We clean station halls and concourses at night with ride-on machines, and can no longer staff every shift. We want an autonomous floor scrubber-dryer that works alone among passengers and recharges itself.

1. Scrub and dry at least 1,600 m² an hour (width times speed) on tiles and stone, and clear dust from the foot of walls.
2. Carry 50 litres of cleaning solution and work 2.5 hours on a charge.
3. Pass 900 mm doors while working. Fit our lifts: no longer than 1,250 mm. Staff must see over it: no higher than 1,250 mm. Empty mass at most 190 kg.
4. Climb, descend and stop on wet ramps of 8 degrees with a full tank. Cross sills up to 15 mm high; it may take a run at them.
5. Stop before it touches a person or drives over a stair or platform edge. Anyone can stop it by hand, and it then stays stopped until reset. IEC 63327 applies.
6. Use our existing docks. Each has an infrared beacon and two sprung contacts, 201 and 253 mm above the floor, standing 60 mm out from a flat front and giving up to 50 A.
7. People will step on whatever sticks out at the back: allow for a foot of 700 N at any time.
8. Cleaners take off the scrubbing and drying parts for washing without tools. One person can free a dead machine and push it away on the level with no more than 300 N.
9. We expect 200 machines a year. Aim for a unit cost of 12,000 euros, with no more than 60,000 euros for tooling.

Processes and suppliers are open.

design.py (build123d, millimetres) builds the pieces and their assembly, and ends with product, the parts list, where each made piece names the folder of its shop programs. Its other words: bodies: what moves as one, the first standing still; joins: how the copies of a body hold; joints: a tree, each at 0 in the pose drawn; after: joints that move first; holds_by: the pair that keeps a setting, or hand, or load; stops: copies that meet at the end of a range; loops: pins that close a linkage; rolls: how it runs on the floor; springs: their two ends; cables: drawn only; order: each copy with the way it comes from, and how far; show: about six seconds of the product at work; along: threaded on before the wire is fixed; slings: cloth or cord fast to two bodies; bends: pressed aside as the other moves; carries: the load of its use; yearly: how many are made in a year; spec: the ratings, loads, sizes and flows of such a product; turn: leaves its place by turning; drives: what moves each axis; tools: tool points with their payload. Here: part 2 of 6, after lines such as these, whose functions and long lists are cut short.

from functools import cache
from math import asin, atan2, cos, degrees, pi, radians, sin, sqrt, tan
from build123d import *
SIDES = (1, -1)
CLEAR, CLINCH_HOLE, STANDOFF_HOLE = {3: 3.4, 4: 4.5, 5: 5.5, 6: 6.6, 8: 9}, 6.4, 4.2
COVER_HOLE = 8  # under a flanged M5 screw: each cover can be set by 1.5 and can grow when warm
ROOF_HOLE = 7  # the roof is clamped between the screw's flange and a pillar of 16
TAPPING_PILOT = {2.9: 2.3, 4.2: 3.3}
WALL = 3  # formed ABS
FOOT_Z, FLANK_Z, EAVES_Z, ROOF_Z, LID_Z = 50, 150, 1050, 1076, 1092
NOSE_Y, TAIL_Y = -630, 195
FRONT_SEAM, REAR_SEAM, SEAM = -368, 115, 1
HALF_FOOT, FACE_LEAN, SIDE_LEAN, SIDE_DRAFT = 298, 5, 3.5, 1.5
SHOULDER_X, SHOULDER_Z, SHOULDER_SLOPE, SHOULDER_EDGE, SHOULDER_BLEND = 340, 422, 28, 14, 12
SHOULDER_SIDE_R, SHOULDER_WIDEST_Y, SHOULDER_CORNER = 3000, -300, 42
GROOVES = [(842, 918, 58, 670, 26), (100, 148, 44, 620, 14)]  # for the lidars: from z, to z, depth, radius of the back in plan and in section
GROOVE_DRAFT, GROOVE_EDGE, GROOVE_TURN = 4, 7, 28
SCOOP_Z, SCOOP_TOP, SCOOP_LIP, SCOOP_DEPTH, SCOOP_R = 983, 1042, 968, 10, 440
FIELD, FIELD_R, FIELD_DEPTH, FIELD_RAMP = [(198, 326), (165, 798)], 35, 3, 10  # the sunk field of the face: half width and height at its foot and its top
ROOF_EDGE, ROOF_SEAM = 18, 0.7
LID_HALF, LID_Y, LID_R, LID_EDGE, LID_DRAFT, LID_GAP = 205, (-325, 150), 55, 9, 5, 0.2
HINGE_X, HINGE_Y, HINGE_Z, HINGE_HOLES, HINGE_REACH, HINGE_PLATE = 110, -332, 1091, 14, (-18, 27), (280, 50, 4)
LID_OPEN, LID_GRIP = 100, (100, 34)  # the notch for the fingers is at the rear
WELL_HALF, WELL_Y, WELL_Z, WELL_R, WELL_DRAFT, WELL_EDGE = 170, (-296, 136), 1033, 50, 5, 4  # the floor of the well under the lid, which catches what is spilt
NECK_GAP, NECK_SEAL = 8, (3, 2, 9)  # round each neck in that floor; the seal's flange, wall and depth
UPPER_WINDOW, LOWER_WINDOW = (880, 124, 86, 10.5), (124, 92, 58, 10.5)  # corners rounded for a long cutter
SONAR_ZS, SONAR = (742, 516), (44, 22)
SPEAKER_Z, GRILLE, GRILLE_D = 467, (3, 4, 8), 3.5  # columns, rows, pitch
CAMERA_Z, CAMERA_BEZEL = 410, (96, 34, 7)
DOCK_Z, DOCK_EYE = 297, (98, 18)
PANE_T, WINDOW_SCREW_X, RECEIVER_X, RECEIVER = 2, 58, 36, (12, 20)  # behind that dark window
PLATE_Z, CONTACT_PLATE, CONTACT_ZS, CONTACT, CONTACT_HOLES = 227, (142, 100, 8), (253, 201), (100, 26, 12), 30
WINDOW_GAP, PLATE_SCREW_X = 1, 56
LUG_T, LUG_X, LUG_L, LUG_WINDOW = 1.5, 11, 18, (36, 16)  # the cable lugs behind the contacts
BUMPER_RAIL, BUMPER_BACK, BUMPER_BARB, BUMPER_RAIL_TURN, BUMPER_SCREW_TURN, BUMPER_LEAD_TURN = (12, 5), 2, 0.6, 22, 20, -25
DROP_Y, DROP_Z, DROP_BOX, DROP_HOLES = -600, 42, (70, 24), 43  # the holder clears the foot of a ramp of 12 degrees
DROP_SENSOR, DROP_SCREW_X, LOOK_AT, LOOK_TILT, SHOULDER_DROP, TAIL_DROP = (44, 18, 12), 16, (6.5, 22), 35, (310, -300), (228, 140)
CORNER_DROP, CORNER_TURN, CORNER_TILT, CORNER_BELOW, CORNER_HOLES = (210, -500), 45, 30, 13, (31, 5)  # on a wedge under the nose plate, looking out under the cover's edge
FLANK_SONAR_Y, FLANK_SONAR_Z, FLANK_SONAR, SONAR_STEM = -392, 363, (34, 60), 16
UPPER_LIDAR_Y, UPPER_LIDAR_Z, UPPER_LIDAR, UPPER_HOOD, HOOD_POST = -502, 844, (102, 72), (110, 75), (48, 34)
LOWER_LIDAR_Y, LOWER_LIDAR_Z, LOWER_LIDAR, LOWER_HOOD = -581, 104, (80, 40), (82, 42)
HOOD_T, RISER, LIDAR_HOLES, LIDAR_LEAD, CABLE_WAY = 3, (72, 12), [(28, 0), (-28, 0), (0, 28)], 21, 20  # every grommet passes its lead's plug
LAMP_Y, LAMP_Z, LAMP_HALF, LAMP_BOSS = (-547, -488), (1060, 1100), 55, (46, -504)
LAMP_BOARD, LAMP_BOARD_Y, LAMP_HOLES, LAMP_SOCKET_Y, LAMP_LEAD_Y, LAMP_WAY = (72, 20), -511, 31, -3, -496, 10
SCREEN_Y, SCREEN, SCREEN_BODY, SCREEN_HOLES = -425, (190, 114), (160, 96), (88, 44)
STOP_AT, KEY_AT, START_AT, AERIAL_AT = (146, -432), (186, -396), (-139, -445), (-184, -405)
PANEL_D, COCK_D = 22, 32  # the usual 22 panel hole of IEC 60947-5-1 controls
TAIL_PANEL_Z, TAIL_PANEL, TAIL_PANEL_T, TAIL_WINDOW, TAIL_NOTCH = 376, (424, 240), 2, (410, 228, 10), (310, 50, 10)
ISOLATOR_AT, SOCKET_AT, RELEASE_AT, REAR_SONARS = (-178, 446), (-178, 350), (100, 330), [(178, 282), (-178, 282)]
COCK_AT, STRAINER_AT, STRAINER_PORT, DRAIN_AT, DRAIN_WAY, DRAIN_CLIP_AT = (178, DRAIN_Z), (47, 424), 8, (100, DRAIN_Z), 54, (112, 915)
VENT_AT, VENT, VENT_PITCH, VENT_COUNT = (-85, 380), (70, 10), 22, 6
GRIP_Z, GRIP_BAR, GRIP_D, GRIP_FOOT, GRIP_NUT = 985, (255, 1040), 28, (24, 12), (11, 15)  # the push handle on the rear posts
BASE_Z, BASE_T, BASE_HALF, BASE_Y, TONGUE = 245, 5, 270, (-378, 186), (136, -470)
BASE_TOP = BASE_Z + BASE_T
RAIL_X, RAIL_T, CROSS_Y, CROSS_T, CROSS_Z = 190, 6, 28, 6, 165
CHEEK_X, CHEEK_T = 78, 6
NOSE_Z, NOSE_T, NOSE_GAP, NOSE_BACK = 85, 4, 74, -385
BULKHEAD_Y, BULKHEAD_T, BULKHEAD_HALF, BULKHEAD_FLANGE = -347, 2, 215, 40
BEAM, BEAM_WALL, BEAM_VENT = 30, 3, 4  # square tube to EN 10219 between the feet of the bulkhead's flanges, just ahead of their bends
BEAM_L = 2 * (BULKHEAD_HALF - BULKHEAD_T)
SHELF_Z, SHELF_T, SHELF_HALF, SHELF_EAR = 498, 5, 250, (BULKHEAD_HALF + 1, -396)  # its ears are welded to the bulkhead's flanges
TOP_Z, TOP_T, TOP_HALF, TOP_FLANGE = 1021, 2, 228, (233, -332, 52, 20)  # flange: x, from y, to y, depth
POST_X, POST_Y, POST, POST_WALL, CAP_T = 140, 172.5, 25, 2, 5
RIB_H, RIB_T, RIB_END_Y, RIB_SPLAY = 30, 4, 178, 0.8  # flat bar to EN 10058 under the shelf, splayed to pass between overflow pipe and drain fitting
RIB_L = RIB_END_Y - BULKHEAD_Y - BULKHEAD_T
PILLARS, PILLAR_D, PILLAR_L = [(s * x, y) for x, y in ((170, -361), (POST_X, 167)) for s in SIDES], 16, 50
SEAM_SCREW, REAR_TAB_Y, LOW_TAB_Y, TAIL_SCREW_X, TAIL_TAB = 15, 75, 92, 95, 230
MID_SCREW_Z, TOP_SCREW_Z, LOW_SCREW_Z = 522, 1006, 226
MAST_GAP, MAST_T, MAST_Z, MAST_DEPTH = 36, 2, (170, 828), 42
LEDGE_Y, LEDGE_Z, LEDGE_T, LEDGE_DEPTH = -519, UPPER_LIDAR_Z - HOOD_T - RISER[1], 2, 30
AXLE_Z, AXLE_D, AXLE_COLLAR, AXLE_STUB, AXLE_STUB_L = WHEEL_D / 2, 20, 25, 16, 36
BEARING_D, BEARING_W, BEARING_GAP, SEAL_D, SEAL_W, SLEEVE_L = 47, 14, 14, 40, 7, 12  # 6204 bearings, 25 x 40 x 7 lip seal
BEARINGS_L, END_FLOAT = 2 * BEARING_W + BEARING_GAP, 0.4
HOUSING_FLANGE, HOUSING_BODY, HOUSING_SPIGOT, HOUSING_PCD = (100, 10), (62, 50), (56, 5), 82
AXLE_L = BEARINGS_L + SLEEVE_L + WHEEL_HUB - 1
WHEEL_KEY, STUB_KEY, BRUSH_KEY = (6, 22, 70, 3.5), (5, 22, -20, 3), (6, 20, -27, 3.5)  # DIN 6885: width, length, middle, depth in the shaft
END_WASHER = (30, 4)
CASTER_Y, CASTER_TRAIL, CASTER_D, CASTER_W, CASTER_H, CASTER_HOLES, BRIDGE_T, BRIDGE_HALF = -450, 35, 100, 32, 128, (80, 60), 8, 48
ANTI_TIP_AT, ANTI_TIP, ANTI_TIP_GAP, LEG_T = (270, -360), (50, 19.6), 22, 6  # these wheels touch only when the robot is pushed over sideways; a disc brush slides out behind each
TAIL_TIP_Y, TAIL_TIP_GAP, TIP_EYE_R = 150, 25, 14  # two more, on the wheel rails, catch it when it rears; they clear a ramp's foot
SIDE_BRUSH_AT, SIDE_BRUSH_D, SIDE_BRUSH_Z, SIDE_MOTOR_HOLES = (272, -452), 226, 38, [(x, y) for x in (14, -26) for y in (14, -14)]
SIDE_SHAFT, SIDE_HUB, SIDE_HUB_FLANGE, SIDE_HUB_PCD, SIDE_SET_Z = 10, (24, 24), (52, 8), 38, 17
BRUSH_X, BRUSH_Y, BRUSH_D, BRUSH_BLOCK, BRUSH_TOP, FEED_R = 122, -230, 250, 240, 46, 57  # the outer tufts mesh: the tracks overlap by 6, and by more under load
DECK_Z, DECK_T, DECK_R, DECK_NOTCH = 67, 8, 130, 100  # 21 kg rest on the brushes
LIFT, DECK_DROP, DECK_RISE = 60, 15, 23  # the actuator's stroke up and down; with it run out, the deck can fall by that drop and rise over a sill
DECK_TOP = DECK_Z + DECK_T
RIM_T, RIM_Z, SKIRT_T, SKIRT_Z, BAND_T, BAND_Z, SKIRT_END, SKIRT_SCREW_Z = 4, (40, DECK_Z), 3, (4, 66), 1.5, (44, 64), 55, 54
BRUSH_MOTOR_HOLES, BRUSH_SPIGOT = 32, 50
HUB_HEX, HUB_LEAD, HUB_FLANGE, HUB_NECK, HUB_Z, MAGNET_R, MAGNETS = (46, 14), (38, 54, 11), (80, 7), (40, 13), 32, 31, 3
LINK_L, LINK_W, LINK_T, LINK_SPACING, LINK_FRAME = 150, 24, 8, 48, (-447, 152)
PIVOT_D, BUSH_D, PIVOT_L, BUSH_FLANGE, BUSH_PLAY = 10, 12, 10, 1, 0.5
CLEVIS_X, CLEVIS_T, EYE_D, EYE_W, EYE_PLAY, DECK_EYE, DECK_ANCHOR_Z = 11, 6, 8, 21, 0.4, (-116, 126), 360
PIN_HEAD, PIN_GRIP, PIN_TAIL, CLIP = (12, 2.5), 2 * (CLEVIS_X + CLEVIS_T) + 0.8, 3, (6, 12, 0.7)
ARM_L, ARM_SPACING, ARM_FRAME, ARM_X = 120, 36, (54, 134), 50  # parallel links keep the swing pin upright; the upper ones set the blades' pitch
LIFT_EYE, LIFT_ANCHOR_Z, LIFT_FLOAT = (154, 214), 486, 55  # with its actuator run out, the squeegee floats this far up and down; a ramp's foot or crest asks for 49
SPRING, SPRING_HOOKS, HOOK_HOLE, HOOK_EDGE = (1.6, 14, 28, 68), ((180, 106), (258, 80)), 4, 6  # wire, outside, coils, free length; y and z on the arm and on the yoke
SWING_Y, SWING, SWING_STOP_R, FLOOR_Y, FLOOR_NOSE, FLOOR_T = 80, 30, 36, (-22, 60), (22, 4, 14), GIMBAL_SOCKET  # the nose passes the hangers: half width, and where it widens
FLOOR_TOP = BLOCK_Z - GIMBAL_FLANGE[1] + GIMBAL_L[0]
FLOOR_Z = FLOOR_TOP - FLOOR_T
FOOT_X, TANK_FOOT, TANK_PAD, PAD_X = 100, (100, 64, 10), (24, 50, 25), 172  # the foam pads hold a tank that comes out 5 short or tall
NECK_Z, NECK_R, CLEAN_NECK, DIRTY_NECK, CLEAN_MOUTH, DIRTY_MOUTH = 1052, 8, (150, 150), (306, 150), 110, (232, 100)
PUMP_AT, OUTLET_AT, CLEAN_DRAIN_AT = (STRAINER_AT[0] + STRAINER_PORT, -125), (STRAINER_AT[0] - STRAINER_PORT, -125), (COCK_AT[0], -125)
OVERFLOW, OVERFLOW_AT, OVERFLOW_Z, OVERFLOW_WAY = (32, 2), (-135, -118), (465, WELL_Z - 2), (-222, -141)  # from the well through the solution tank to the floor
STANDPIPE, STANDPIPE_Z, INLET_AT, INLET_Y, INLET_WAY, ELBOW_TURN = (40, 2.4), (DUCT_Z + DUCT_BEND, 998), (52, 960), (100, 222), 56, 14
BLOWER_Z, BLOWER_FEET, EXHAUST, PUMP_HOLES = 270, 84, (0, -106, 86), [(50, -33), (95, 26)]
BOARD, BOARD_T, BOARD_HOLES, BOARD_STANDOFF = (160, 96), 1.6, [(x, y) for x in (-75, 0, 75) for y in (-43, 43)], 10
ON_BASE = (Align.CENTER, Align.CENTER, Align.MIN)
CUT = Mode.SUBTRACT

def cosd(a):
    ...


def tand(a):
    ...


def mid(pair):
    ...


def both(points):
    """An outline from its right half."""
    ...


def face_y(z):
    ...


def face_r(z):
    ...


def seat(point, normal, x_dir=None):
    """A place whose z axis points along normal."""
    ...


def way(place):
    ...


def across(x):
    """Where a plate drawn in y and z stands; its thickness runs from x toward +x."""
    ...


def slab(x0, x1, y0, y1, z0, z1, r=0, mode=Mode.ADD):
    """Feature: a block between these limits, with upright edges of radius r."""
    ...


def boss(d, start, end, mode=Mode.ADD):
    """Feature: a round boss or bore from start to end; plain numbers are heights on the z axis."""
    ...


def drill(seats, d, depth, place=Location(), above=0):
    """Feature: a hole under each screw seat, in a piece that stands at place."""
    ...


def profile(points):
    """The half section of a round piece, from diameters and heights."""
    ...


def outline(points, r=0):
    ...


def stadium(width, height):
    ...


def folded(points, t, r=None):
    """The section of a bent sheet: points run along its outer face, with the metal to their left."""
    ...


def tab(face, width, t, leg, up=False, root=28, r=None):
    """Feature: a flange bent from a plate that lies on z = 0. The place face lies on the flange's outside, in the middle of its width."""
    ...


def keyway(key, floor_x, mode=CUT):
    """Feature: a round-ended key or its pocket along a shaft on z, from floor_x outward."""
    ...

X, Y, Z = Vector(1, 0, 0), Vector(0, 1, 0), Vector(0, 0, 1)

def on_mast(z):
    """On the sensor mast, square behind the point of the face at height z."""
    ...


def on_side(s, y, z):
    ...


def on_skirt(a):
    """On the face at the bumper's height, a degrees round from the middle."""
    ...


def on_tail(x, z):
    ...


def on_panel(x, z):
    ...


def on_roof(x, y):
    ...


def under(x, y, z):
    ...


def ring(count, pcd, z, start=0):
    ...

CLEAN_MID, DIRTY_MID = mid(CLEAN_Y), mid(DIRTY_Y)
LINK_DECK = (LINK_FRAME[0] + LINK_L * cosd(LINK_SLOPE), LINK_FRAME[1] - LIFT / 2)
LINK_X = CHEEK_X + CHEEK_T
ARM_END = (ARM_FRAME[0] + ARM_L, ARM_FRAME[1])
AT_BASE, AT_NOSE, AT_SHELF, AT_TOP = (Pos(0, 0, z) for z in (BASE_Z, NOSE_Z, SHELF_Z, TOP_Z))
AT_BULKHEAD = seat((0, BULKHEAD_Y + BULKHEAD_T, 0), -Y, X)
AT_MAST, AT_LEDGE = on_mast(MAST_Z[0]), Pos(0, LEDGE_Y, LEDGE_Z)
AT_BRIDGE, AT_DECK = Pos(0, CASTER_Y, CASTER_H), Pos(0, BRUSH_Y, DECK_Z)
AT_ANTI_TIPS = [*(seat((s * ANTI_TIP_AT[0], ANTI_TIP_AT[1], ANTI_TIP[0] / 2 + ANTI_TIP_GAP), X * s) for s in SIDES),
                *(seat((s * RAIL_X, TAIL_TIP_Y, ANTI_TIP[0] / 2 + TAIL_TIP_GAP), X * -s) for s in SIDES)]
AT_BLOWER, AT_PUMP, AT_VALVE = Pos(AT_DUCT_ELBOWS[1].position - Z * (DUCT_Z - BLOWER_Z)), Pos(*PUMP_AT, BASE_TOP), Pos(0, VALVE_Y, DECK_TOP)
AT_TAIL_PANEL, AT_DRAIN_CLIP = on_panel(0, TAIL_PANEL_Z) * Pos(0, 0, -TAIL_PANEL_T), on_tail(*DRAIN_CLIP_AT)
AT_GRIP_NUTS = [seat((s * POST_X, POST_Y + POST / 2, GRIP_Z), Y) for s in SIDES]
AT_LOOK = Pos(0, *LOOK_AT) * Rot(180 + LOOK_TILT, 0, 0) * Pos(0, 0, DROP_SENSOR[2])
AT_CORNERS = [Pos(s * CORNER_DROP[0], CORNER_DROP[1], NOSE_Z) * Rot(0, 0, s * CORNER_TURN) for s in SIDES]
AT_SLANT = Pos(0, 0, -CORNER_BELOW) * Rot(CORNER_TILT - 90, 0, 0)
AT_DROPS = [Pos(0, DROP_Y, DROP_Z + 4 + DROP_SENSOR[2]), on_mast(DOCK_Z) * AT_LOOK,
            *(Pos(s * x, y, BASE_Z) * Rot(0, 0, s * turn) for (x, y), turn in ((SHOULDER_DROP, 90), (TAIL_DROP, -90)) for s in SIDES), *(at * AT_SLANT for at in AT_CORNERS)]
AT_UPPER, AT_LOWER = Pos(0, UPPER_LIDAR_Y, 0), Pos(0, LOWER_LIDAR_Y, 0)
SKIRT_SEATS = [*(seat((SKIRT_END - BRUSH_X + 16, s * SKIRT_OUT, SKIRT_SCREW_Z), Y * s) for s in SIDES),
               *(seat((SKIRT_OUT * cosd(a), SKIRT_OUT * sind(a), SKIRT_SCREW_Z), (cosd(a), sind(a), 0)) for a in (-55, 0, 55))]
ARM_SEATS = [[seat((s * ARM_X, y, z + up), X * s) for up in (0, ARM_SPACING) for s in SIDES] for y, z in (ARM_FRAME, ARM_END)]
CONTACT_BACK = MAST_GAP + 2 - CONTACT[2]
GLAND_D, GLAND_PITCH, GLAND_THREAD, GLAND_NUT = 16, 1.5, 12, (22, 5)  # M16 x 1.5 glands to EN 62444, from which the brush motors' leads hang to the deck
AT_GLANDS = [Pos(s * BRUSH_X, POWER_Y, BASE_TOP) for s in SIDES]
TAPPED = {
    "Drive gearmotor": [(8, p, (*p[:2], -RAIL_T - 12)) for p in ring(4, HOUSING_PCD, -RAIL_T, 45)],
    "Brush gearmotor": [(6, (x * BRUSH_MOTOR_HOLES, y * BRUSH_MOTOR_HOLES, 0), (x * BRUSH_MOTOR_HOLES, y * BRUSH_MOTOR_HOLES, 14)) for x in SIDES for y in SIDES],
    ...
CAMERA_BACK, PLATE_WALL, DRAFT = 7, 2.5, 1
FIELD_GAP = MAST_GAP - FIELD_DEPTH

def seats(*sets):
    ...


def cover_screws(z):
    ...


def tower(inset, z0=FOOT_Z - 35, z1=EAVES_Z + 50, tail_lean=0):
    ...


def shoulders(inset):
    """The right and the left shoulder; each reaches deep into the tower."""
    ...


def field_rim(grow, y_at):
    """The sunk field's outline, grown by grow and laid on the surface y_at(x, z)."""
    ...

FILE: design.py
def field(inset):
    """What the sunk field takes from the face, with a ramp all round."""
    sunk = lambda depth: lambda x, z: face_y(z) + face_r(z) - sqrt((face_r(z) - inset - depth) ** 2 - x**2)
    outer, inner = FIELD_RAMP / 2, -1.5 * FIELD_RAMP
    rims = [field_rim(outer, lambda x, z: NOSE_Y), field_rim(outer, sunk(-FIELD_DEPTH / 2)), field_rim(inner, sunk(1.5 * FIELD_DEPTH)), field_rim(inner, lambda x, z: FRONT_SEAM)]
    return Solid.make_loft(rims, ruled=True) - tower(inset + FIELD_DEPTH)


@cache
def skin(inset=0):
    """The robot's outer body up to the eaves; with inset, the room inside the covers."""
    core, pods = tower(inset) - field(inset), shoulders(inset)
    with BuildPart() as body:
        add(core)
        for pod in pods:
            add(pod)
            fillet([e for e in body.edges(Select.NEW) if e.center().Z > FOOT_Z - 34], SHOULDER_BLEND + inset)
        for z0, z1, depth, plan_r, radius in GROOVES:
            back, rise = face_y((z0 + z1) / 2) + depth, depth * tand(GROOVE_DRAFT)
            with BuildSketch(Plane.YZ, mode=Mode.PRIVATE) as section:
                Polygon((back, z0 + rise), (back, z1 - rise), (back - 2 * depth, z1 + rise), (back - 2 * depth, z0 - rise), align=None)
                fillet(section.vertices().group_by(Axis.X)[-1], radius)
                if inset:
                    offset(amount=inset)
            upright = Axis((0, back + plan_r, 0), (0, 0, 1))
            revolve(section.sketch.rotate(upright, -GROOVE_TURN), upright, 2 * GROOVE_TURN, mode=Mode.SUBTRACT)
            fillet(body.edges(Select.NEW), GROOVE_EDGE - inset)
        axis_y = face_y(SCOOP_Z) + SCOOP_DEPTH + SCOOP_R
        with BuildSketch(Plane.YZ, mode=Mode.PRIVATE) as section:
            root = Vector(axis_y - SCOOP_R, SCOOP_Z)
            top, lip = (root + (Vector(face_y(z), z) - root) * k for z, k in ((SCOOP_TOP, 1.3), (SCOOP_LIP, 2)))
            Polygon(lip, root, top, top - Vector(50, 0), lip - Vector(30, 0), align=None)
            fillet(section.vertices().sort_by_distance(root)[0], 10)
            if inset:
                offset(amount=inset)
        upright = Axis((0, axis_y, 0), (0, 0, 1))
        revolve(section.sketch.rotate(upright, -30), upright, 60, mode=Mode.SUBTRACT)
    return body.part.solid()


@cache
def shell():
    return skin() - skin(WALL)


# ================================================================ covers
def front_windows():
    """Height, width, height and corner radius of each opening in the face."""
    g = 2 * WINDOW_GAP
    return [UPPER_WINDOW, LOWER_WINDOW, *((z, SONAR[0] + g, SONAR[1] + g, (SONAR[1] + g) / 2) for z in SONAR_ZS),
            (CAMERA_Z, CAMERA_BEZEL[0] + g, CAMERA_BEZEL[1] + g, CAMERA_BEZEL[2] + WINDOW_GAP), (DOCK_Z, DOCK_EYE[0] + g, DOCK_EYE[1] + g, (DOCK_EYE[1] + g) / 2),
            (PLATE_Z, CONTACT_PLATE[0] + g, CONTACT_PLATE[1] + g + 1, CONTACT_PLATE[2] + WINDOW_GAP)]


def grille():
    columns, rows, pitch = GRILLE
    return [on_mast(SPEAKER_Z) * Pos((i - (columns - 1) / 2) * pitch, (k - (rows - 1) / 2) * pitch, FIELD_GAP) for i in range(columns) for k in range(rows)]


FLANK_SONAR_SEATS = [seat((s * SHOULDER_X, FLANK_SONAR_Y, FLANK_SONAR_Z), X * s) for s in SIDES]
BUMPER_LEAD, BUMPER_WAY = on_skirt(BUMPER_LEAD_TURN), 12


def make_front_cover():
    with BuildPart() as cover:
        add(shell())
        slab(-400, 400, NOSE_Y - 10, FRONT_SEAM, FOOT_Z, EAVES_Z, mode=Mode.INTERSECT)
        with BuildSketch(Plane.XZ.offset(-FRONT_SEAM)):
            for z, width, height, r in front_windows():
                with Locations((0, z)):
                    SlotOverall(width, height) if 2 * r == height else RectangleRounded(width, height, r)
        extrude(amount=300, mode=CUT)
        drill(grille(), GRILLE_D, 5, above=1)
        drill(seats("front cover"), COVER_HOLE, 5, above=1)
        drill(seats("bumper"), CLEAR[6], BUMPER_BACK + 5)
        drill([BUMPER_LEAD], BUMPER_WAY, 5, above=1)
        drill(FLANK_SONAR_SEATS, SONAR_STEM, 10)
    return cover.part


def make_right_cover():
    with BuildPart() as cover:
        add(shell())
        slab(100, 400, FRONT_SEAM + SEAM, REAR_SEAM - SEAM, FLANK_Z, EAVES_Z, mode=Mode.INTERSECT)
        drill(seats("right cover"), COVER_HOLE, 5, above=1)
    return cover.part


def make_left_cover():
    with BuildPart() as cover:
        add(mirror(right_cover(), Plane.YZ, mode=Mode.PRIVATE))
    return cover.part


right_cover = cache(make_right_cover)


def tail_openings():
    """Middle, width, height and corner radius of each opening in the rear cover; the squeegee's springs rise into the notch."""
    foot = GRIP_FOOT[0] + 4
    return [((0, TAIL_PANEL_Z), *TAIL_WINDOW), ((0, FLANK_Z), *TAIL_NOTCH), (INLET_AT, INLET_WAY, INLET_WAY, INLET_WAY / 2), *(((s * POST_X, GRIP_Z), foot, foot, foot / 2) for s in SIDES)]


def make_rear_cover():
    with BuildPart() as cover:
        add(tower(0))
        add(tower(WALL), mode=CUT)
        slab(-400, 400, REAR_SEAM, TAIL_Y + 10, FLANK_Z, EAVES_Z, mode=Mode.INTERSECT)
        with BuildSketch(Plane.XZ.offset(-TAIL_Y)):
            for at, width, height, r in tail_openings():
                with Locations(at):
                    Circle(r) if 2 * r == width else RectangleRounded(width, height, r)
        extrude(amount=2 * WALL, mode=CUT)
        drill(seats("rear cover"), COVER_HOLE, WALL)
        drill([AT_DRAIN_CLIP], CLEAR[5], WALL)
    return cover.part


def roof_body(inset, z0=WELL_Z - 15):
    """The roof as a solid: the tower's top with a rounded edge, an upright tail that is given draft, and the well."""
    top, floor = ROOF_Z - inset, WELL_Z - inset
    grown = inset * tand(45 - WELL_DRAFT / 2)
    with BuildPart() as body:
        add(tower(inset, z0, top, tail_lean=2))
        fillet(body.faces().sort_by(Axis.Z)[-1].edges(), ROOF_EDGE - inset)
        with BuildSketch(Plane.XY.offset(floor)):
            with Locations((0, mid(WELL_Y))):
                RectangleRounded(2 * (WELL_HALF + grown), WELL_Y[1] - WELL_Y[0] + 2 * grown, WELL_R + grown)
        extrude(amount=top - floor + 1, taper=-WELL_DRAFT, mode=CUT)
        fillet(body.faces().sort_by(Axis.Z)[-1].inner_wires()[0].edges(), WELL_EDGE + WALL - inset)
        fillet(body.faces().filter_by(Plane.XY).sort_by(Axis.Z)[1].edges(), WELL_EDGE + inset)
    return body.part


WELL_PORTS = [((0, CLEAN_MID), CLEAN_NECK), ((0, DIRTY_MID), DIRTY_NECK), (OVERFLOW_AT, (OVERFLOW[0], OVERFLOW[0]))]  # what rises through the well's floor: middle, size


def well_openings():
    return [(at, width + 2 * NECK_GAP, depth + 2 * NECK_GAP) for at, (width, depth) in WELL_PORTS]


SCREEN_OPENING = (SCREEN_BODY[0] + 2, SCREEN_BODY[1] + 2, 6)


def roof_holes():
    return [(seats("roof"), ROOF_HOLE), (seats("roof straps"), CLEAR[5]), (seats("roof hinges", "screen"), CLEAR[4]), (seats("lamp board", "lamp lens"), CLEAR[3]), ([on_roof(0, LAMP_LEAD_Y)], LAMP_WAY)]


def make_roof():
    with BuildPart() as roof:
        add(roof_body(0))
        add(roof_body(WALL), mode=CUT)
        with BuildSketch(Plane.XY.offset(EAVES_Z + ROOF_SEAM)):  # the skirt ends at the eaves, and the well hangs lower
            with Locations((0, mid(WELL_Y))):
                Rectangle(2 * SHOULDER_X, -2 * NOSE_Y)
                Rectangle(2 * WELL_HALF + 20, WELL_Y[1] - WELL_Y[0] + 20, mode=CUT)
        extrude(amount=-50, mode=CUT)
        for at, width, depth in well_openings():
            extrude(Plane((*at, WELL_Z)) * stadium(width, depth), amount=-WALL, mode=CUT)
        with BuildSketch(Plane.XY.offset(ROOF_Z)):
            with Locations((0, SCREEN_Y)):
                RectangleRounded(*SCREEN_OPENING)
            with Locations(STOP_AT, KEY_AT, START_AT, AERIAL_AT):
                Circle(PANEL_D / 2 + 0.2)
            for places, d in roof_holes():
                with Locations(*((p.position.X, p.position.Y) for p in places)):
                    Circle(d / 2)
        extrude(amount=-WALL, mode=CUT)
    return roof.part


def lid_body(inset):
    z0 = ROOF_Z - 10
    with BuildPart() as body:
        with BuildSketch(Plane.XY.offset(z0)):
            with Locations((0, mid(LID_Y))):
                RectangleRounded(2 * (LID_HALF - inset), LID_Y[1] - LID_Y[0] - 2 * inset, LID_R - inset)
        extrude(amount=LID_Z - inset - z0, taper=LID_DRAFT)
        fillet(body.faces().sort_by(Axis.Z)[-1].edges(), LID_EDGE - inset)
    return body.part


def make_lid():
    with BuildPart() as lid:
        add(lid_body(0))
        add(lid_body(WALL), mode=CUT)
        split(bisect_by=Plane.XY.offset(ROOF_Z + LID_GAP))
        drill(seats("lid hinges"), CLEAR[4], 8)
        drill(seats("lid straps"), CLEAR[5], 5)
        extrude(Plane((0, LID_Y[1], ROOF_Z)) * stadium(*LID_GRIP), amount=LID_Z - ROOF_Z, mode=CUT)
    return lid.part


def make_hinge_plate():  # spreads the hinges' load under roof and lid
    length, width, t = HINGE_PLATE
    with BuildPart() as plate:
        slab(-length / 2, length / 2, -8, width - 8, -t, 0, r=5)
        drill([Pos(x * HINGE_X + s * HINGE_HOLES, 0) for x in SIDES for s in SIDES], 4, t)
    return plate.part


def make_lamp_lens():
    with BuildPart() as lens:
        slab(-LAMP_HALF, LAMP_HALF, *LAMP_Y, *LAMP_Z, r=14)
        fillet(lens.faces().sort_by(Axis.Z)[-1].edges(), 11)
        add(roof_body(0).moved(Pos(0, -2.5)), mode=CUT)
        slab(-LAMP_BOARD[0] / 2 - 3, LAMP_BOARD[0] / 2 + 3, LAMP_BOARD_Y - 15, LAMP_Y[1] - 3, LAMP_Z[0], LAMP_Z[1] - 8, r=3, mode=CUT)
        slab(-LAMP_BOARD[0] / 2 - 3, LAMP_BOARD[0] / 2 + 3, LAMP_BOARD_Y - 15, LAMP_Y[1] - 10, LAMP_Z[0], LAMP_Z[1] - 3, r=3, mode=CUT)
        drill(seats("lamp lens"), TAPPING_PILOT[2.9], 15)
    return lens.part


def make_lamp_board():
    with BuildPart() as board:
        with BuildSketch():
            RectangleRounded(*LAMP_BOARD, 2)
            with GridLocations(2 * LAMP_HOLES, 1, 2, 1):
                Circle(1.6, mode=CUT)
        extrude(amount=BOARD_T)
    return board.part


def make_board():
    with BuildPart() as board:
        with BuildSketch():
            RectangleRounded(*BOARD, 2)
            with Locations(*BOARD_HOLES):
                Circle(1.6, mode=CUT)
        extrude(amount=BOARD_T)
    return board.part


def make_controller_board():
    return make_board()


def make_driver_board():
    return make_board()


# ================================================================ holders behind the face
def face_lip(place, z):
    """Feature: trims a plate at a lidar to the curve that the face has at height z."""
    centre = face_y(z) + WINDOW_GAP + face_r(z) - place.position.Y
    boss(2 * face_r(z), (0, centre, z - 100), (0, centre, z + 10), Mode.INTERSECT)


def hood_back(lidar_size):
    return lidar_size[0] / 2 + 4 + HOOD_T


def lidar_hood(place, z, lidar_size, size, screws):
    """A sheet under a lidar, bent up behind it."""
    (width, clear), t, back = size, HOOD_T, hood_back(lidar_size)
    with BuildPart() as hood:
        extrude(Plane.YZ * folded([(-80, z - t), (back, z - t), (back, z + clear)], t), amount=width / 2, both=True)
        face_lip(place, z + clear)
        boss(CABLE_WAY, (0, back, z + LIDAR_LEAD), (0, back - t, z + LIDAR_LEAD), CUT)
        drill(seats(*screws), CLEAR[4], RISER[1] + 2 * t + 1, place)
    return hood.part


def make_upper_lidar_hood():
    return lidar_hood(AT_UPPER, UPPER_LIDAR_Z, UPPER_LIDAR, UPPER_HOOD, ("upper lidar", "hood posts"))


def make_lower_lidar_hood():
    return lidar_hood(AT_LOWER, LOWER_LIDAR_Z, LOWER_LIDAR, LOWER_HOOD, ("lower lidar",))


def make_hood_roof():
    half, z = UPPER_HOOD[0] / 2, UPPER_LIDAR_Z + UPPER_HOOD[1]
    with BuildPart() as roof:
        slab(-half, half, -80, hood_back(UPPER_LIDAR), z, z + HOOD_T)
        face_lip(AT_UPPER, z)
        drill(seats("hood roof"), CLEAR[4], HOOD_T, AT_UPPER)
    return roof.part


def make_lidar_riser():
    with BuildPart() as riser:
        with BuildSketch():
            Circle(RISER[0] / 2)
            Circle(13, mode=CUT)
            with Locations(*LIDAR_HOLES):
                Circle(CLEAR[4] / 2, mode=CUT)
        extrude(amount=RISER[1])
    return riser.part


def make_camera_bezel():
    width, height, r = CAMERA_BEZEL
    with BuildPart() as bezel:
        slab(-width / 2, width / 2, -height / 2, height / 2, 0, FIELD_GAP + 0.5, r=r)
        extrude(Plane.XY.offset(CAMERA_BACK) * stadium(91, 26), amount=MAST_GAP, mode=CUT)
        slab(2 - width / 2, width / 2 - 2, 2 - height / 2, height / 2 - 2, 0, CAMERA_BACK - 2, r=r - 2, mode=CUT)
        for _, (x, y, _), _ in TAPPED["Depth camera"]:
            boss(8, (x, y, 0), (x, y, CAMERA_BACK))
        boss(CABLE_WAY - 2, 0, CAMERA_BACK, CUT)
        drill(seats("camera"), CLEAR[3], CAMERA_BACK + MAST_T, on_mast(CAMERA_Z))
    return bezel.part

def contact_plate_body(inset):
    """The plate as a solid, crowned like the face, with two pockets; with inset, the room behind it."""
    (width, height, r), crown = CONTACT_PLATE, face_r(PLATE_Z)
    with BuildPart() as body:
        with BuildSketch():
            RectangleRounded(width - 2 * inset, height - 2 * inset, r - inset)
        extrude(amount=MAST_GAP + 2, taper=DRAFT)
        add(Solid.make_cylinder(crown - inset, 2 * height, Plane((0, -height, MAST_GAP + 0.8 - crown), x_dir=-Z, z_dir=Y)), mode=Mode.INTERSECT)
        for z in CONTACT_ZS:
            extrude(Plane((0, z - PLATE_Z, CONTACT_BACK - inset)) * stadium(*(size + 0.4 + 2 * inset for size in CONTACT[:2])), amount=CONTACT[2] + inset, taper=-DRAFT, mode=CUT)
    return body.part


def make_contact_plate():
    with BuildPart() as plate:
        add(contact_plate_body(0))
        add(contact_plate_body(PLATE_WALL), mode=CUT)
        for s in SIDES:
            foot = Plane((s * PLATE_SCREW_X, 0, 0))
            extrude(foot * stadium(7.6, 7.6), amount=MAST_GAP - 4.5, taper=-DRAFT / 2)
            extrude(foot * stadium(3.4, 3.4), amount=MAST_GAP - 5, taper=DRAFT / 2, mode=CUT)
        back = lambda: plate.faces().sort_by_distance(Z * (MAST_GAP - PLATE_WALL))[0]
        fillet(back().outer_wire().edges(), PLATE_WALL / 2)  # inside the rim
        fillet([edge for root in back().inner_wires() for edge in root.edges()], PLATE_WALL / 3)  # less at pockets and bosses, lest the face sinks
        drill(seats("contacts"), CLEAR[5], PLATE_WALL, on_mast(PLATE_Z))
        for z in CONTACT_ZS:  # the lugs bear on the brass, with no plastic under their screws
            extrude(Plane((0, z - PLATE_Z, CONTACT_BACK - PLATE_WALL)) * stadium(*LUG_WINDOW), amount=PLATE_WALL, taper=-DRAFT, mode=CUT)
    return plate.part


CONTACT_THREAD, CONTACT_EDGE = 7.5, 1.5


def make_charging_contact():
    with BuildPart() as contact:
        with BuildSketch():
            SlotOverall(*CONTACT[:2])
        extrude(amount=CONTACT[2])
        chamfer(contact.faces().sort_by(Axis.Z)[-1].edges(), CONTACT_EDGE)
        for x in (-CONTACT_HOLES, 0, CONTACT_HOLES):
            boss(5, (x, 0, 0), (x, 0, CONTACT_THREAD), CUT)
    return contact.part


def make_drop_sensor_holder():
    (width, depth), top, at = DROP_BOX, NOSE_Z - DROP_Z, Pos(0, DROP_Y, DROP_Z)
    roof = AT_DROPS[0].position.Z - DROP_Z
    with BuildPart() as holder:
        slab(-width / 2, width / 2, -depth / 2, depth / 2, 0, top, r=5)
        slab(-DROP_HOLES - 7, DROP_HOLES + 7, -9, 9, top - 5, top, r=5)
        for z0, z1 in ((0, roof), (roof + 9, top)):
            slab(2.5 - width / 2, width / 2 - 2.5, 2.5 - depth / 2, depth / 2 - 2.5, z0, z1, r=2.5, mode=CUT)
        slab(-4, 4, 0, depth, 0, roof, mode=CUT)  # the lead is laid in from below
        drill(seats("drop sensor"), TAPPING_PILOT[2.9], DROP_SENSOR[2] + 9, at)
        drill(seats("drop holder"), CLEAR[4], 5, at)
    return holder.part


def make_corner_sensor_holder():  # a wedge that aims a drop sensor ahead of a drive wheel
    (width, depth, high), (hole_x, hole_y) = DROP_SENSOR, CORNER_HOLES
    foot, heel = ((AT_SLANT * Pos(0, depth / 2 + 1, z)).position for z in (0, 11))
    with BuildPart() as holder:
        extrude(Plane.YZ * outline([(-CORNER_BELOW * tand(CORNER_TILT), 0), (foot.Y, foot.Z), (heel.Y, heel.Z), (heel.Y, 0)]), amount=width / 2 + 1, both=True)
        slab(-hole_x - 7, hole_x + 7, hole_y - 8, hole_y + 8, -5, 0, r=5)
        drill(seats("right corner sensor"), TAPPING_PILOT[2.9], high + 9, AT_CORNERS[0])
        drill(seats("corner holders")[:2], CLEAR[4], 5, AT_CORNERS[0])
    return holder.part


PANE_BACK = MAST_GAP - WALL


def make_window_holder():  # carries the dark pane, the dock receiver and, on a slanted seat, the drop sensor that looks ahead
    (width, depth, high), (d, _) = DROP_SENSOR, RECEIVER
    with BuildPart() as holder:
        extrude(stadium(*DOCK_EYE), amount=PANE_BACK)
        extrude(stadium(2 * WINDOW_SCREW_X + 12, 12), amount=12)
        with Locations(AT_LOOK * Pos(0, 0, -high)):
            Box(width + 1, depth + 1, MAST_GAP, align=ON_BASE, mode=CUT)
        extrude(Plane(AT_LOOK) * stadium(20, 10), amount=-MAST_GAP, mode=CUT)
        slab(-4, 4, -DOCK_EYE[1], DOCK_EYE[1], 0, 15, mode=CUT)
        boss(d, (RECEIVER_X, 0, 0), (RECEIVER_X, 0, PANE_BACK - 2), CUT)
        boss(d - 3, (RECEIVER_X, 0, 0), (RECEIVER_X, 0, PANE_BACK), CUT)
        drill(seats("look-ahead sensor"), TAPPING_PILOT[2.9], high + 9, on_mast(DOCK_Z))
        drill(seats("window holder"), TAPPING_PILOT[4.2], MAST_T + 12, on_mast(DOCK_Z))
    return holder.part


def make_window_pane():  # black to the eye, clear to infrared
    with BuildPart() as pane:
        extrude(stadium(*DOCK_EYE), amount=PANE_T)
    return pane.part


# ================================================================ chassis and upright frame
def cover_tab(screw, place, width, t, leg, up=False, shift=0, root=28):
    """Feature: the flange that carries a cover at this screw."""
    n = way(screw)
    along = Vector(-n.Y, n.X, 0).normalized() * (1 if n.X >= 0 else -1)
    tab(seat((place.inverse() * screw).position - n * WALL + along * shift, n), width, t, leg, up, root)


def rail_tabs(place, t, z, leg, up):
    """Feature: on each side one flange across the front seam and one near the rear seam."""
    for s in SIDES:
        cover_tab(on_side(s, FRONT_SEAM + SEAM / 2, z), place, 2 * SEAM_SCREW + 24, t, leg, up)
        cover_tab(on_side(s, REAR_TAB_Y, z), place, 30, t, leg, up, root=34)


VALVE_LEAD_Y, NOSE_WAY, RELEASE_WAY = -430, (130, -495), (RELEASE_AT[0], 126)
MAST_WAYS = [on_mast(z) for z in (*SONAR_ZS, SPEAKER_Z, CAMERA_Z)]
BASE_BUSHES = [(0, VALVE_LEAD_Y), RELEASE_WAY]
AT_MUFFLER = AT_BLOWER * Pos(0, EXHAUST[1])
BASE_WAYS = [*((at, CABLE_WAY) for at in BASE_BUSHES), (PUMP_AT, 26), (OVERFLOW_WAY, 40), (tuple(AT_MUFFLER.position)[:2], 42)]  # for cables, hoses and exhaust


def make_base_plate():
    with BuildPart() as plate:
        extrude(outline(both([(TONGUE[0], TONGUE[1]), (TONGUE[0], BASE_Y[0] - 8), (BASE_HALF, BASE_Y[0] - 8), (BASE_HALF, 130), (225, BASE_Y[1]), (TAIL_TAB / 2 + 8, BASE_Y[1]), (TAIL_TAB / 2 + 8, BASE_Y[1] - 12)]), 3), amount=BASE_T)
        cover_tab(on_tail(0, LOW_SCREW_Z), AT_BASE, TAIL_TAB, BASE_T, 36)
        for s in SIDES:
            cover_tab(on_side(s, LOW_TAB_Y, LOW_SCREW_Z), AT_BASE, 22, BASE_T, 36, root=40)
            cover_tab(seat((s * (SHOULDER_X - 0.15), SHOULDER_WIDEST_Y, LOW_SCREW_Z), X * s), AT_BASE, 56, BASE_T, 36, root=80)
        slab(-63, 24, DECK_EYE[0] - 24, DECK_EYE[0] + 23, 0, BASE_T, r=6, mode=CUT)
        slab(-63, 24, LIFT_EYE[0] - 36, LIFT_EYE[0] + 14, 0, BASE_T, r=6, mode=CUT)
        for (x, y), d in BASE_WAYS:
            boss(d, (x, y, 0), (x, y, BASE_T), CUT)
        drill(AT_GLANDS, GLAND_D + 0.3, BASE_T, AT_BASE)
        drill(seats("battery", "pump", "cable clips"), 5, 10, AT_BASE)
        drill(seats("blower"), 5, 30, AT_BASE)
        drill(seats("base sensors"), 3, DROP_SENSOR[2] + BASE_T, AT_BASE)
        drill(cover_screws(LOW_SCREW_Z), 5, WALL + BASE_T + 1, AT_BASE)
    return plate.part


def make_wheel_rail():
    _, y, z = AT_ANTI_TIPS[2].position
    with BuildPart() as rail:
        with BuildSketch():
            Polygon((BASE_Y[0], BASE_Z), (BASE_Y[0], 218), (-270, 218), (-125, 200), (-62, AXLE_Z - 10), (-38, AXLE_Z - 54), (38, AXLE_Z - 54), (y, z - TIP_EYE_R), (y + TIP_EYE_R, z), (175, 222), (175, BASE_Z), align=None)
            with Locations((y, z)):
                Circle(TIP_EYE_R)
                Circle(4, mode=CUT)
            add(outline([(70, 72), (138, 72), (148, 210), (70, 210)], 12), mode=CUT)
            with Locations((0, AXLE_Z)):
                Circle(HOUSING_SPIGOT[0] / 2 + 0.15, mode=CUT)
                with PolarLocations(HOUSING_PCD / 2, 4, 45):
                    Circle(CLEAR[8] / 2, mode=CUT)
            with Locations((-25, 195)):
                SlotOverall(80, 40, mode=CUT)
        extrude(amount=RAIL_T)
    return rail.part


def make_cross_plate():
    with BuildPart() as plate:
        with BuildSketch():
            with Locations((0, mid((CROSS_Z, BASE_Z)))):
                Rectangle(2 * RAIL_X, BASE_Z - CROSS_Z)
                with GridLocations(220, 1, 2, 1):
                    SlotOverall(90, 36, mode=CUT)
        extrude(amount=CROSS_T)
    return plate.part


def square_tube(size, wall):
    with BuildSketch() as section:
        RectangleRounded(size, size, 2 * wall)
        RectangleRounded(size - 2 * wall, size - 2 * wall, wall, mode=CUT)
    return section.sketch


BEAM_VENT_SEAT = seat((-BEAM / 2, 0, BEAM_L / 2), -X)


def make_cross_beam():
    """Leads the caster's blows from the front cheeks into the wheel rails. It is welded to the base plate along both sides, and the bulkhead's flanges close its ends."""
    with BuildPart() as beam:
        extrude(square_tube(BEAM, BEAM_WALL), amount=BEAM_L)
        drill([BEAM_VENT_SEAT], BEAM_VENT, BEAM_WALL)
    return beam.part


def make_front_cheek():
    foot = NOSE_Z + NOSE_T
    with BuildPart() as cheek:
        extrude(outline([(-510, foot), (NOSE_BACK, foot), (NOSE_BACK, 160), (-340, BASE_Z), (TONGUE[1], BASE_Z), (-568, 226), (-572, 166), (-510, 166)]), amount=CHEEK_T)
        drill(seats("link frame")[:2], 8, 20, across(CHEEK_X))
        drill(seats("mast")[:2], 5, 12, across(CHEEK_X))
    return cheek.part


def make_caster_bridge():
    with BuildPart() as bridge:
        with BuildSketch():
            Rectangle(2 * CHEEK_X, 2 * BRIDGE_HALF)
            with GridLocations(*CASTER_HOLES, 2, 2):
                Circle(4, mode=CUT)
        extrude(amount=BRIDGE_T)
    return bridge.part


def make_nose_plate():
    with BuildPart() as plate:
        with BuildSketch():
            with BuildLine():
                edge = Polyline((200, -562), (262, -500), (303, -480), (310, NOSE_BACK), (-310, NOSE_BACK), (-303, -480), (-262, -500), (-200, -562))
                ThreePointArc(edge @ 1, (0, -612), edge @ 0)
            make_face()
            with Locations((0, CASTER_Y + 50)):
                SlotCenterToCenter(100, 2 * NOSE_GAP, rotation=90, mode=CUT)
            with GridLocations(2 * SIDE_BRUSH_AT[0], 1, 2, 1):
                with Locations((0, SIDE_BRUSH_AT[1])):
                    Circle(9, mode=CUT)
            with Locations(*((s * NOSE_WAY[0], NOSE_WAY[1]) for s in SIDES)):
                Circle(CABLE_WAY / 2, mode=CUT)
        extrude(amount=NOSE_T)
        for screw in seats("bumper"):
            cover_tab(screw * Pos(0, 0, -BUMPER_BACK - 0.2), AT_NOSE, 24, NOSE_T, 33)
        drill(seats("bumper"), 4, BUMPER_BACK + WALL + NOSE_T + 1, AT_NOSE)
        drill(seats("side motors", "lower lidar"), CLEAR[4], NOSE_T, AT_NOSE)
        drill(seats("drop holder", "corner holders"), 4, 10, AT_NOSE)
    return plate.part


def make_lift_hanger():
    y, z = ARM_FRAME
    with BuildPart() as hanger:
        with BuildSketch():
            Polygon((y - 12, z), (y + 12, z), (y + 12, z + ARM_SPACING), (y + 46, BASE_Z), (CROSS_Y + CROSS_T, BASE_Z), (CROSS_Y + CROSS_T, CROSS_Z), (y - 12, CROSS_Z - 12), align=None)
            with Locations(ARM_FRAME):
                Circle(12)
        extrude(amount=CHEEK_T)
        drill(ARM_SEATS[0][::2], 8, CHEEK_T, across(ARM_X - CHEEK_T))
    return hanger.part


def make_anti_tip_leg():
    _, y, z = AT_ANTI_TIPS[0].position
    with BuildPart() as leg:
        with BuildSketch():
            Polygon((y - TIP_EYE_R, z), (y + TIP_EYE_R, z), (y + 50, BASE_Z), (BASE_Y[0], BASE_Z), align=None)
            with Locations((y, z)):
                Circle(TIP_EYE_R)
                Circle(4, mode=CUT)
        extrude(amount=LEG_T)
    return leg.part


def make_tail_panel():
    holes = [((ISOLATOR_AT, SOCKET_AT, RELEASE_AT), PANEL_D + 0.4), ((COCK_AT, STRAINER_AT), COCK_D + 0.4), (REAR_SONARS, SONAR_STEM), ((DRAIN_AT,), DRAIN_WAY)]
    with BuildPart() as panel:
        with BuildSketch():
            RectangleRounded(*TAIL_PANEL, 8)
            with Locations((-VENT_AT[0], VENT_AT[1] - TAIL_PANEL_Z)):
                with GridLocations(1, VENT_PITCH, 1, VENT_COUNT):
                    SlotOverall(*VENT, mode=CUT)
        extrude(amount=TAIL_PANEL_T)
        for places, d in holes:
            drill([on_panel(*at) for at in places], d, TAIL_PANEL_T, AT_TAIL_PANEL)
    return panel.part


def make_actuator_post():
    """A gallows about its eye; the column stands toward +x."""
    foot = BASE_TOP - DECK_ANCHOR_Z
    with BuildPart() as post:
        with BuildSketch():
            Polygon((0, -13), (27, -13), (27, foot), (66, foot), (66, -40), (40, 13), (0, 13), align=None)
            fillet([v for v in vertices() if v.X > 20 and v.Y > foot], 4)
            Circle(13)
            Circle((EYE_D + EYE_PLAY) / 2, mode=CUT)
        extrude(amount=CLEVIS_T)
    return post.part


def make_actuator_lug():
    """Hangs the squeegee's actuator from the shelf; drawn about its eye."""
    top = SHELF_Z - LIFT_ANCHOR_Z
    with BuildPart() as lug:
        with BuildSketch():
            Polygon((-12, 0), (12, 0), (20, top), (-20, top), align=None)
            Circle(12)
            Circle((EYE_D + EYE_PLAY) / 2, mode=CUT)
        extrude(amount=CLEVIS_T)
    return lug.part


def make_bulkhead():
    """Lies with its rear face on z = 0; y is the robot's height. Studs and standoffs are clinched in flush, so that no screw points at the tank."""
    t, edge = BULKHEAD_T, BULKHEAD_HALF - 2 * BULKHEAD_T
    tall = TOP_Z - 12 - BASE_TOP
    with BuildPart() as panel:
        slab(-edge, edge, BASE_TOP, TOP_Z - 12, 0, t)
        for s in SIDES:
            tab(seat((s * BULKHEAD_HALF, BASE_TOP + tall / 2, 0), X * s), tall, t, BULKHEAD_FLANGE, up=True)
        tab(seat((0, TOP_Z, 0), Y), 2 * edge - 30, t, 30, up=True)
        drill(seats("units"), 4, 8, AT_BULKHEAD)
        drill(seats("boards"), STANDOFF_HOLE, 16, AT_BULKHEAD)
        drill([Pos(*p, TOP_Z) for p in PILLARS[:2]], CLINCH_HOLE, t, AT_BULKHEAD)
    return panel.part


def make_tank_shelf():
    with BuildPart() as shelf:
        extrude(outline(both([(SHELF_EAR[0], BULKHEAD_Y + BULKHEAD_T), SHELF_EAR, (SHELF_HALF, SHELF_EAR[1]), (SHELF_HALF, 120), (215, POST_Y - POST / 2)])), amount=SHELF_T)
        rail_tabs(AT_SHELF, SHELF_T, MID_SCREW_Z, 32, True)
        cover_tab(on_tail(0, MID_SCREW_Z), AT_SHELF, TAIL_TAB, SHELF_T, 32, True, root=40)
        with BuildSketch():
            with Locations(*((s * FOOT_X, y) for s in SIDES for y in (CLEAN_MID, DIRTY_MID))):
                Circle(TANK_FOOT[0] / 2 + 0.5)  # the conical feet centre themselves, and the pads take up what they ride high
            with Locations(OUTLET_AT, OVERFLOW_AT):
                Circle(28)
            with Locations((CLEAN_DRAIN_AT[0], CLEAN_DRAIN_AT[1] + 10)):
                SlotCenterToCenter(20, 56, rotation=90)
        extrude(amount=SHELF_T, mode=CUT)
        drill(cover_screws(MID_SCREW_Z), 5, WALL + SHELF_T + 1, AT_SHELF)
        drill(seats("cable clips"), 5, 10, AT_SHELF)
    return shelf.part


def make_shelf_rib():
    """Carries the shelf from the bulkhead to a rear post, on whose outer face it laps."""
    with BuildPart() as rib:
        Box(RIB_T, RIB_H, RIB_L, align=ON_BASE)
    return rib.part


def make_top_plate():
    back = POST_Y + POST / 2
    with BuildPart() as plate:
        extrude(outline(both([(TOP_HALF, BASE_Y[0]), (TOP_HALF, 130), (170, back), (TAIL_TAB / 2 + 6, back), (TAIL_TAB / 2 + 6, back - 8)])), amount=TOP_T)
        rail_tabs(AT_TOP, TOP_T, TOP_SCREW_Z, 26, False)
        cover_tab(on_tail(0, TOP_SCREW_Z), AT_TOP, TAIL_TAB, TOP_T, 26)
        x, y0, y1, leg = TOP_FLANGE
        for s in SIDES:
            tab(seat((s * x, mid((y0, y1)), 0), X * s), y1 - y0, TOP_T, leg)
        for at, (width, depth) in WELL_PORTS:
            extrude(Plane((*at, 0)) * stadium(width + NECK_R + 2, depth + NECK_R + 2), amount=TOP_T, mode=CUT)
        drill([Pos(*p, TOP_T) for p in PILLARS], CLEAR[5], TOP_T)
        drill(cover_screws(TOP_SCREW_Z), CLINCH_HOLE, WALL + TOP_T + 1, AT_TOP)
    return plate.part


POST_L = TOP_Z - CAP_T - BASE_TOP


def make_rear_post():
    with BuildPart() as post:
        extrude(square_tube(POST, POST_WALL), amount=POST_L)
        drill(AT_GRIP_NUTS[:1], GRIP_NUT[0], POST_WALL, Pos(POST_X, POST_Y, BASE_TOP))
    return post.part


def make_post_cap():
    with BuildPart() as cap:
        slab(-POST / 2, POST / 2, -POST / 2, POST / 2, 0, CAP_T, r=2 * POST_WALL)
        drill([Pos(0, PILLARS[-1][1] - POST_Y, CAP_T)], 5, CAP_T)
    return cap.part


def make_lidar_ledge():
    with BuildPart() as ledge:
        section = folded([(LINK_X, -LEDGE_DEPTH), (LINK_X, 0), (-LINK_X, 0), (-LINK_X, -LEDGE_DEPTH)], LEDGE_T)
        extrude(Plane.XZ * section, amount=BULKHEAD_Y - LEDGE_Y, dir=Y)
        drill(seats("upper lidar"), CLEAR[4], LEDGE_T, AT_LEDGE)
        drill(seats("mast")[2::3], CLINCH_HOLE, MAST_T + LEDGE_T, AT_LEDGE)
    return ledge.part


def make_sensor_mast():
    """A channel with its front face on z = 0; y runs up the face."""
    half, length = LINK_X + MAST_T, (MAST_Z[1] - MAST_Z[0]) / cosd(FACE_LEAN)
    with BuildPart() as mast:
        extrude(Plane.XZ * folded([(half, -MAST_DEPTH), (half, 0), (-half, 0), (-half, -MAST_DEPTH)], MAST_T), amount=length, dir=Y)
        drill(seats("mast"), CLEAR[5], MAST_T, AT_MAST)
        drill(seats("mast sensors", "contact plate", "window holder"), CLEAR[4], MAST_T, AT_MAST)
        drill(seats("camera"), CLEAR[3], MAST_T, AT_MAST)
        drill(MAST_WAYS, CABLE_WAY, MAST_T, AT_MAST)
        for z, reach in ((PLATE_Z, 38), (DOCK_Z, 14)):
            y = (z - MAST_Z[0]) / cosd(FACE_LEAN)
            slab(-44, 44, y - reach, y + reach, -MAST_T, 0, r=6, mode=CUT)
    return mast.part


# ================================================================ wheel units
def make_bearing_housing():  # seat H7 for two 6204; the gearbox's spigot closes it
    (flange, flange_l), (body, body_l), (spigot, spigot_l) = HOUSING_FLANGE, HOUSING_BODY, HOUSING_SPIGOT
    with BuildPart() as housing:
        revolve(profile([(BEARING_D + 1, -spigot_l), (spigot - 1, -spigot_l), (spigot, 0.5 - spigot_l), (spigot, 0), (flange - 1, 0), (flange, 0.5), (flange, flange_l - 0.5), (flange - 1, flange_l),
                         (body, flange_l), (body, body_l - 1), (body - 2, body_l), (SEAL_D + 1, body_l), (SEAL_D, body_l - 0.5), (SEAL_D, BEARINGS_L + END_FLOAT),
                         (BEARING_D, BEARINGS_L + END_FLOAT), (BEARING_D, 0.5 - spigot_l)]), Axis.Z)
        with Locations((0, 0, flange_l)):
            with PolarLocations(HOUSING_PCD / 2, 4, 45):
                Hole(CLEAR[8] / 2, flange_l)
    return housing.part


AXLE_THREAD, SLEEVE_BORE = 16, AXLE_D + 0.05


def make_wheel_shaft():  # seats ground to k5; keyways to DIN 6885
    with BuildPart() as shaft:
        revolve(profile([(0, -AXLE_STUB_L), (AXLE_STUB - 2, -AXLE_STUB_L), (AXLE_STUB, 1 - AXLE_STUB_L), (AXLE_STUB, -1), (AXLE_D - 1, -1), (AXLE_D, -0.5), (AXLE_D, BEARING_W), (AXLE_COLLAR, BEARING_W),
                         (AXLE_COLLAR, BEARING_W + BEARING_GAP), (AXLE_D, BEARING_W + BEARING_GAP), (AXLE_D, AXLE_L - 1), (AXLE_D - 2, AXLE_L), (8, AXLE_L), (8, AXLE_L - AXLE_THREAD), (0, AXLE_L - AXLE_THREAD)]), Axis.Z)
        keyway(WHEEL_KEY, AXLE_D / 2 - WHEEL_KEY[3])
        keyway(STUB_KEY, AXLE_STUB / 2 - STUB_KEY[3])
    return shaft.part


def make_seal_sleeve():
    with BuildPart() as sleeve:
        revolve(profile([(SLEEVE_BORE, 0), (AXLE_COLLAR - 1, 0), (AXLE_COLLAR, 0.8), (AXLE_COLLAR, SLEEVE_L), (SLEEVE_BORE, SLEEVE_L)]), Axis.Z)
    return sleeve.part


def make_end_washer():
    with BuildPart() as washer:
        Cylinder(END_WASHER[0] / 2, END_WASHER[1], align=ON_BASE)
        Hole(CLEAR[8] / 2)
    return washer.part


def make_side_brush_hub():
    (body, length), (flange, flange_l) = SIDE_HUB, SIDE_HUB_FLANGE
    with BuildPart() as hub:
        revolve(profile([(SIDE_SHAFT, 0), (flange, 0), (flange, flange_l - 0.5), (flange - 1, flange_l), (body, flange_l), (body, length - 1), (body - 2, length), (SIDE_SHAFT + 1, length), (SIDE_SHAFT, length - 0.5)]), Axis.Z)
        with Locations(*ring(3, SIDE_HUB_PCD, flange_l, 60)):
            Hole(2.5, flange_l)
        boss(5, (0, 0, SIDE_SET_Z), (body, 0, SIDE_SET_Z), CUT)
    return hub.part


# ================================================================ brush deck
def make_deck_plate():
    with BuildPart() as plate:
        with BuildSketch():
            SlotCenterToCenter(2 * BRUSH_X, 2 * DECK_R)
            with Locations((0, CASTER_Y - BRUSH_Y)):
                Circle(DECK_NOTCH, mode=CUT)
            with GridLocations(2 * BRUSH_X, 1, 2, 1):
                Circle(BRUSH_SPIGOT / 2 + 0.15, mode=CUT)
            with GridLocations(2 * (BRUSH_X - FEED_R), 1, 2, 1):
                Circle(6, mode=CUT)
        extrude(amount=DECK_T)
        drill(seats("brush motors"), CLEAR[6], DECK_T, AT_DECK)
        drill(seats("valve"), 5, 4 + DECK_T, AT_DECK)
    return plate.part


def deck_band(radius, t, heights, hole):
    """A strip rolled half round a brush, with two straight ends."""
    with BuildPart() as band:
        with BuildSketch(Plane.XY.offset(heights[0])):
            with Locations((-100, 0)):
                SlotCenterToCenter(200, 2 * (radius + t))
                SlotCenterToCenter(200, 2 * radius, mode=CUT)
        extrude(amount=heights[1] - heights[0])
        split(bisect_by=Plane.YZ.offset(SKIRT_END - BRUSH_X))
        drill(SKIRT_SEATS, hole, 10, above=1)
    return band.part


def make_deck_rim():
    return deck_band(DECK_R - RIM_T, RIM_T, RIM_Z, 4)


def make_splash_skirt():
    return deck_band(DECK_R, SKIRT_T, SKIRT_Z, CLEAR[4])


def make_skirt_band():
    return deck_band(DECK_R + SKIRT_T, BAND_T, BAND_Z, CLEAR[4])


def make_deck_lug():
    y, top = LINK_DECK[0], LINK_DECK[1] + LINK_SPACING
    with BuildPart() as lug:
        with BuildSketch():
            Polygon((y - 35, DECK_TOP), (y + 26, DECK_TOP), (y + 12, top), (y - 12, top), align=None)
            with Locations((y, top)):
                Circle(12)
        extrude(amount=CHEEK_T)
        drill(seats("link deck")[:2], 8, 20, across(CHEEK_X))
    return lug.part


def make_lift_lug():
    """At work the actuator runs its pin down into the slot: the deck rests on its brushes, and follows the floor and their wear."""
    (y, z), play = DECK_EYE, DECK_DROP + DECK_RISE
    with BuildPart() as lug:
        with BuildSketch():
            Polygon((y - 30, DECK_TOP), (y + 13, DECK_TOP), (y + 13, z), (y - 13, z), align=None)
            with Locations(DECK_EYE):
                Circle(13)
            with Locations((y, z - play / 2 - EYE_PLAY / 2)):
                SlotCenterToCenter(play, EYE_D + EYE_PLAY, rotation=90, mode=CUT)
        extrude(amount=CLEVIS_T)
    return lug.part


def flat_link(length):
    with BuildPart() as link:
        with BuildSketch():
            with Locations((length / 2, 0)):
                SlotCenterToCenter(length, LINK_W)
                with GridLocations(length, 1, 2, 1):
                    Circle(BUSH_D / 2, mode=CUT)
        extrude(amount=LINK_T)
    return link.part


def make_lift_link():
    return flat_link(LINK_L)


HUB_L = HUB_HEX[1] + HUB_FLANGE[1] + HUB_NECK[1]
HUB_KEYWAY = AXLE_D / 2 + 2.8
MAGNET = (10, 3)
MAGNET_POCKET = MAGNET[0] + 0.1


def hub_hexagon():
    with BuildSketch() as hexagon:
        RegularPolygon(HUB_HEX[0] / 2, 6, major_radius=False, rotation=30)
        fillet(hexagon.vertices(), 3)
    return hexagon.sketch


def make_brush_hub():
    """The cone finds the brush's socket, and points the hexagon's corners."""
    tip, wide, length = HUB_LEAD
    with BuildPart() as hub:
        extrude(hub_hexagon(), amount=HUB_HEX[1])
        revolve(profile([(0, 0), (tip, 0), (wide, length), (wide, HUB_HEX[1]), (0, HUB_HEX[1])]), Axis.Z, mode=Mode.INTERSECT)
        boss(HUB_FLANGE[0], HUB_HEX[1], HUB_HEX[1] + HUB_FLANGE[1])
        boss(HUB_NECK[0], HUB_HEX[1] + HUB_FLANGE[1], HUB_L)
        boss(AXLE_D, 0, HUB_L, CUT)
        slab(0, HUB_KEYWAY, -BRUSH_KEY[0] / 2, BRUSH_KEY[0] / 2, 0, HUB_L, mode=CUT)
        drill([under(*p) for p in ring(MAGNETS, 2 * MAGNET_R, HUB_HEX[1])], MAGNET_POCKET, MAGNET[1])
    return hub.part


EYE_PIN_D = EYE_D - 0.05


def make_eye_pin():
    (head, head_l), groove_end = PIN_HEAD, PIN_GRIP + CLIP[2] + 0.05
    with BuildPart() as pin:
        revolve(profile([(0, -head_l), (head, -head_l), (head, 0), (EYE_PIN_D, 0), (EYE_PIN_D, PIN_GRIP), (CLIP[0], PIN_GRIP), (CLIP[0], groove_end), (EYE_PIN_D, groove_end),
                         (EYE_PIN_D, groove_end + PIN_TAIL - 0.8), (EYE_PIN_D - 1.6, groove_end + PIN_TAIL), (0, groove_end + PIN_TAIL)]), Axis.Z)
    return pin.part


# ================================================================ squeegee
def make_squeegee_link():
    return flat_link(ARM_L)

def make_lift_arm_side():
    """At work the actuator runs its pin down to the middle of the slot, and the squeegee rests on the floor."""
    (y, z), front, back, half = LIFT_EYE, SWING_Y + 18, SWING_Y + FLOOR_Y[1] + 0.5, 13
    with BuildPart() as side:
        with BuildSketch():
            Polygon((front, FLOOR_TOP), (back, FLOOR_TOP), (back, FLOOR_Z), (y + half, FLOOR_Z), (y + half, z), (y - half, z), (y - half, z - 24), (front, FLOOR_TOP + 6), align=None)
            with Locations(LIFT_EYE):
                Circle(half)
            with Locations((y, z - 2 * LIFT_FLOAT)):
                Circle(9)
            with Locations((y, z - LIFT_FLOAT - EYE_PLAY / 2)):
                SlotCenterToCenter(2 * LIFT_FLOAT, EYE_D + EYE_PLAY, rotation=90, mode=CUT)
        extrude(amount=CLEVIS_T)
    return side.part


def make_lift_arm_cheek():
    """Takes both links and a centring spring."""
    y, front, top = ARM_END[0], SWING_Y + FLOOR_NOSE[2], ARM_END[1] + ARM_SPACING + 12
    with BuildPart() as cheek:
        with BuildSketch():
            add(outline([(front, FLOOR_Z), (y + 12, FLOOR_Z), (y + 12, top), (y - 12, top), (front, FLOOR_TOP)], 4))
            with Locations(SPRING_HOOKS[0]):
                Circle(HOOK_HOLE / 2, mode=CUT)
        extrude(amount=CHEEK_T)
        drill(ARM_SEATS[1][::2], 8, CHEEK_T, across(ARM_X - CHEEK_T))
    return cheek.part
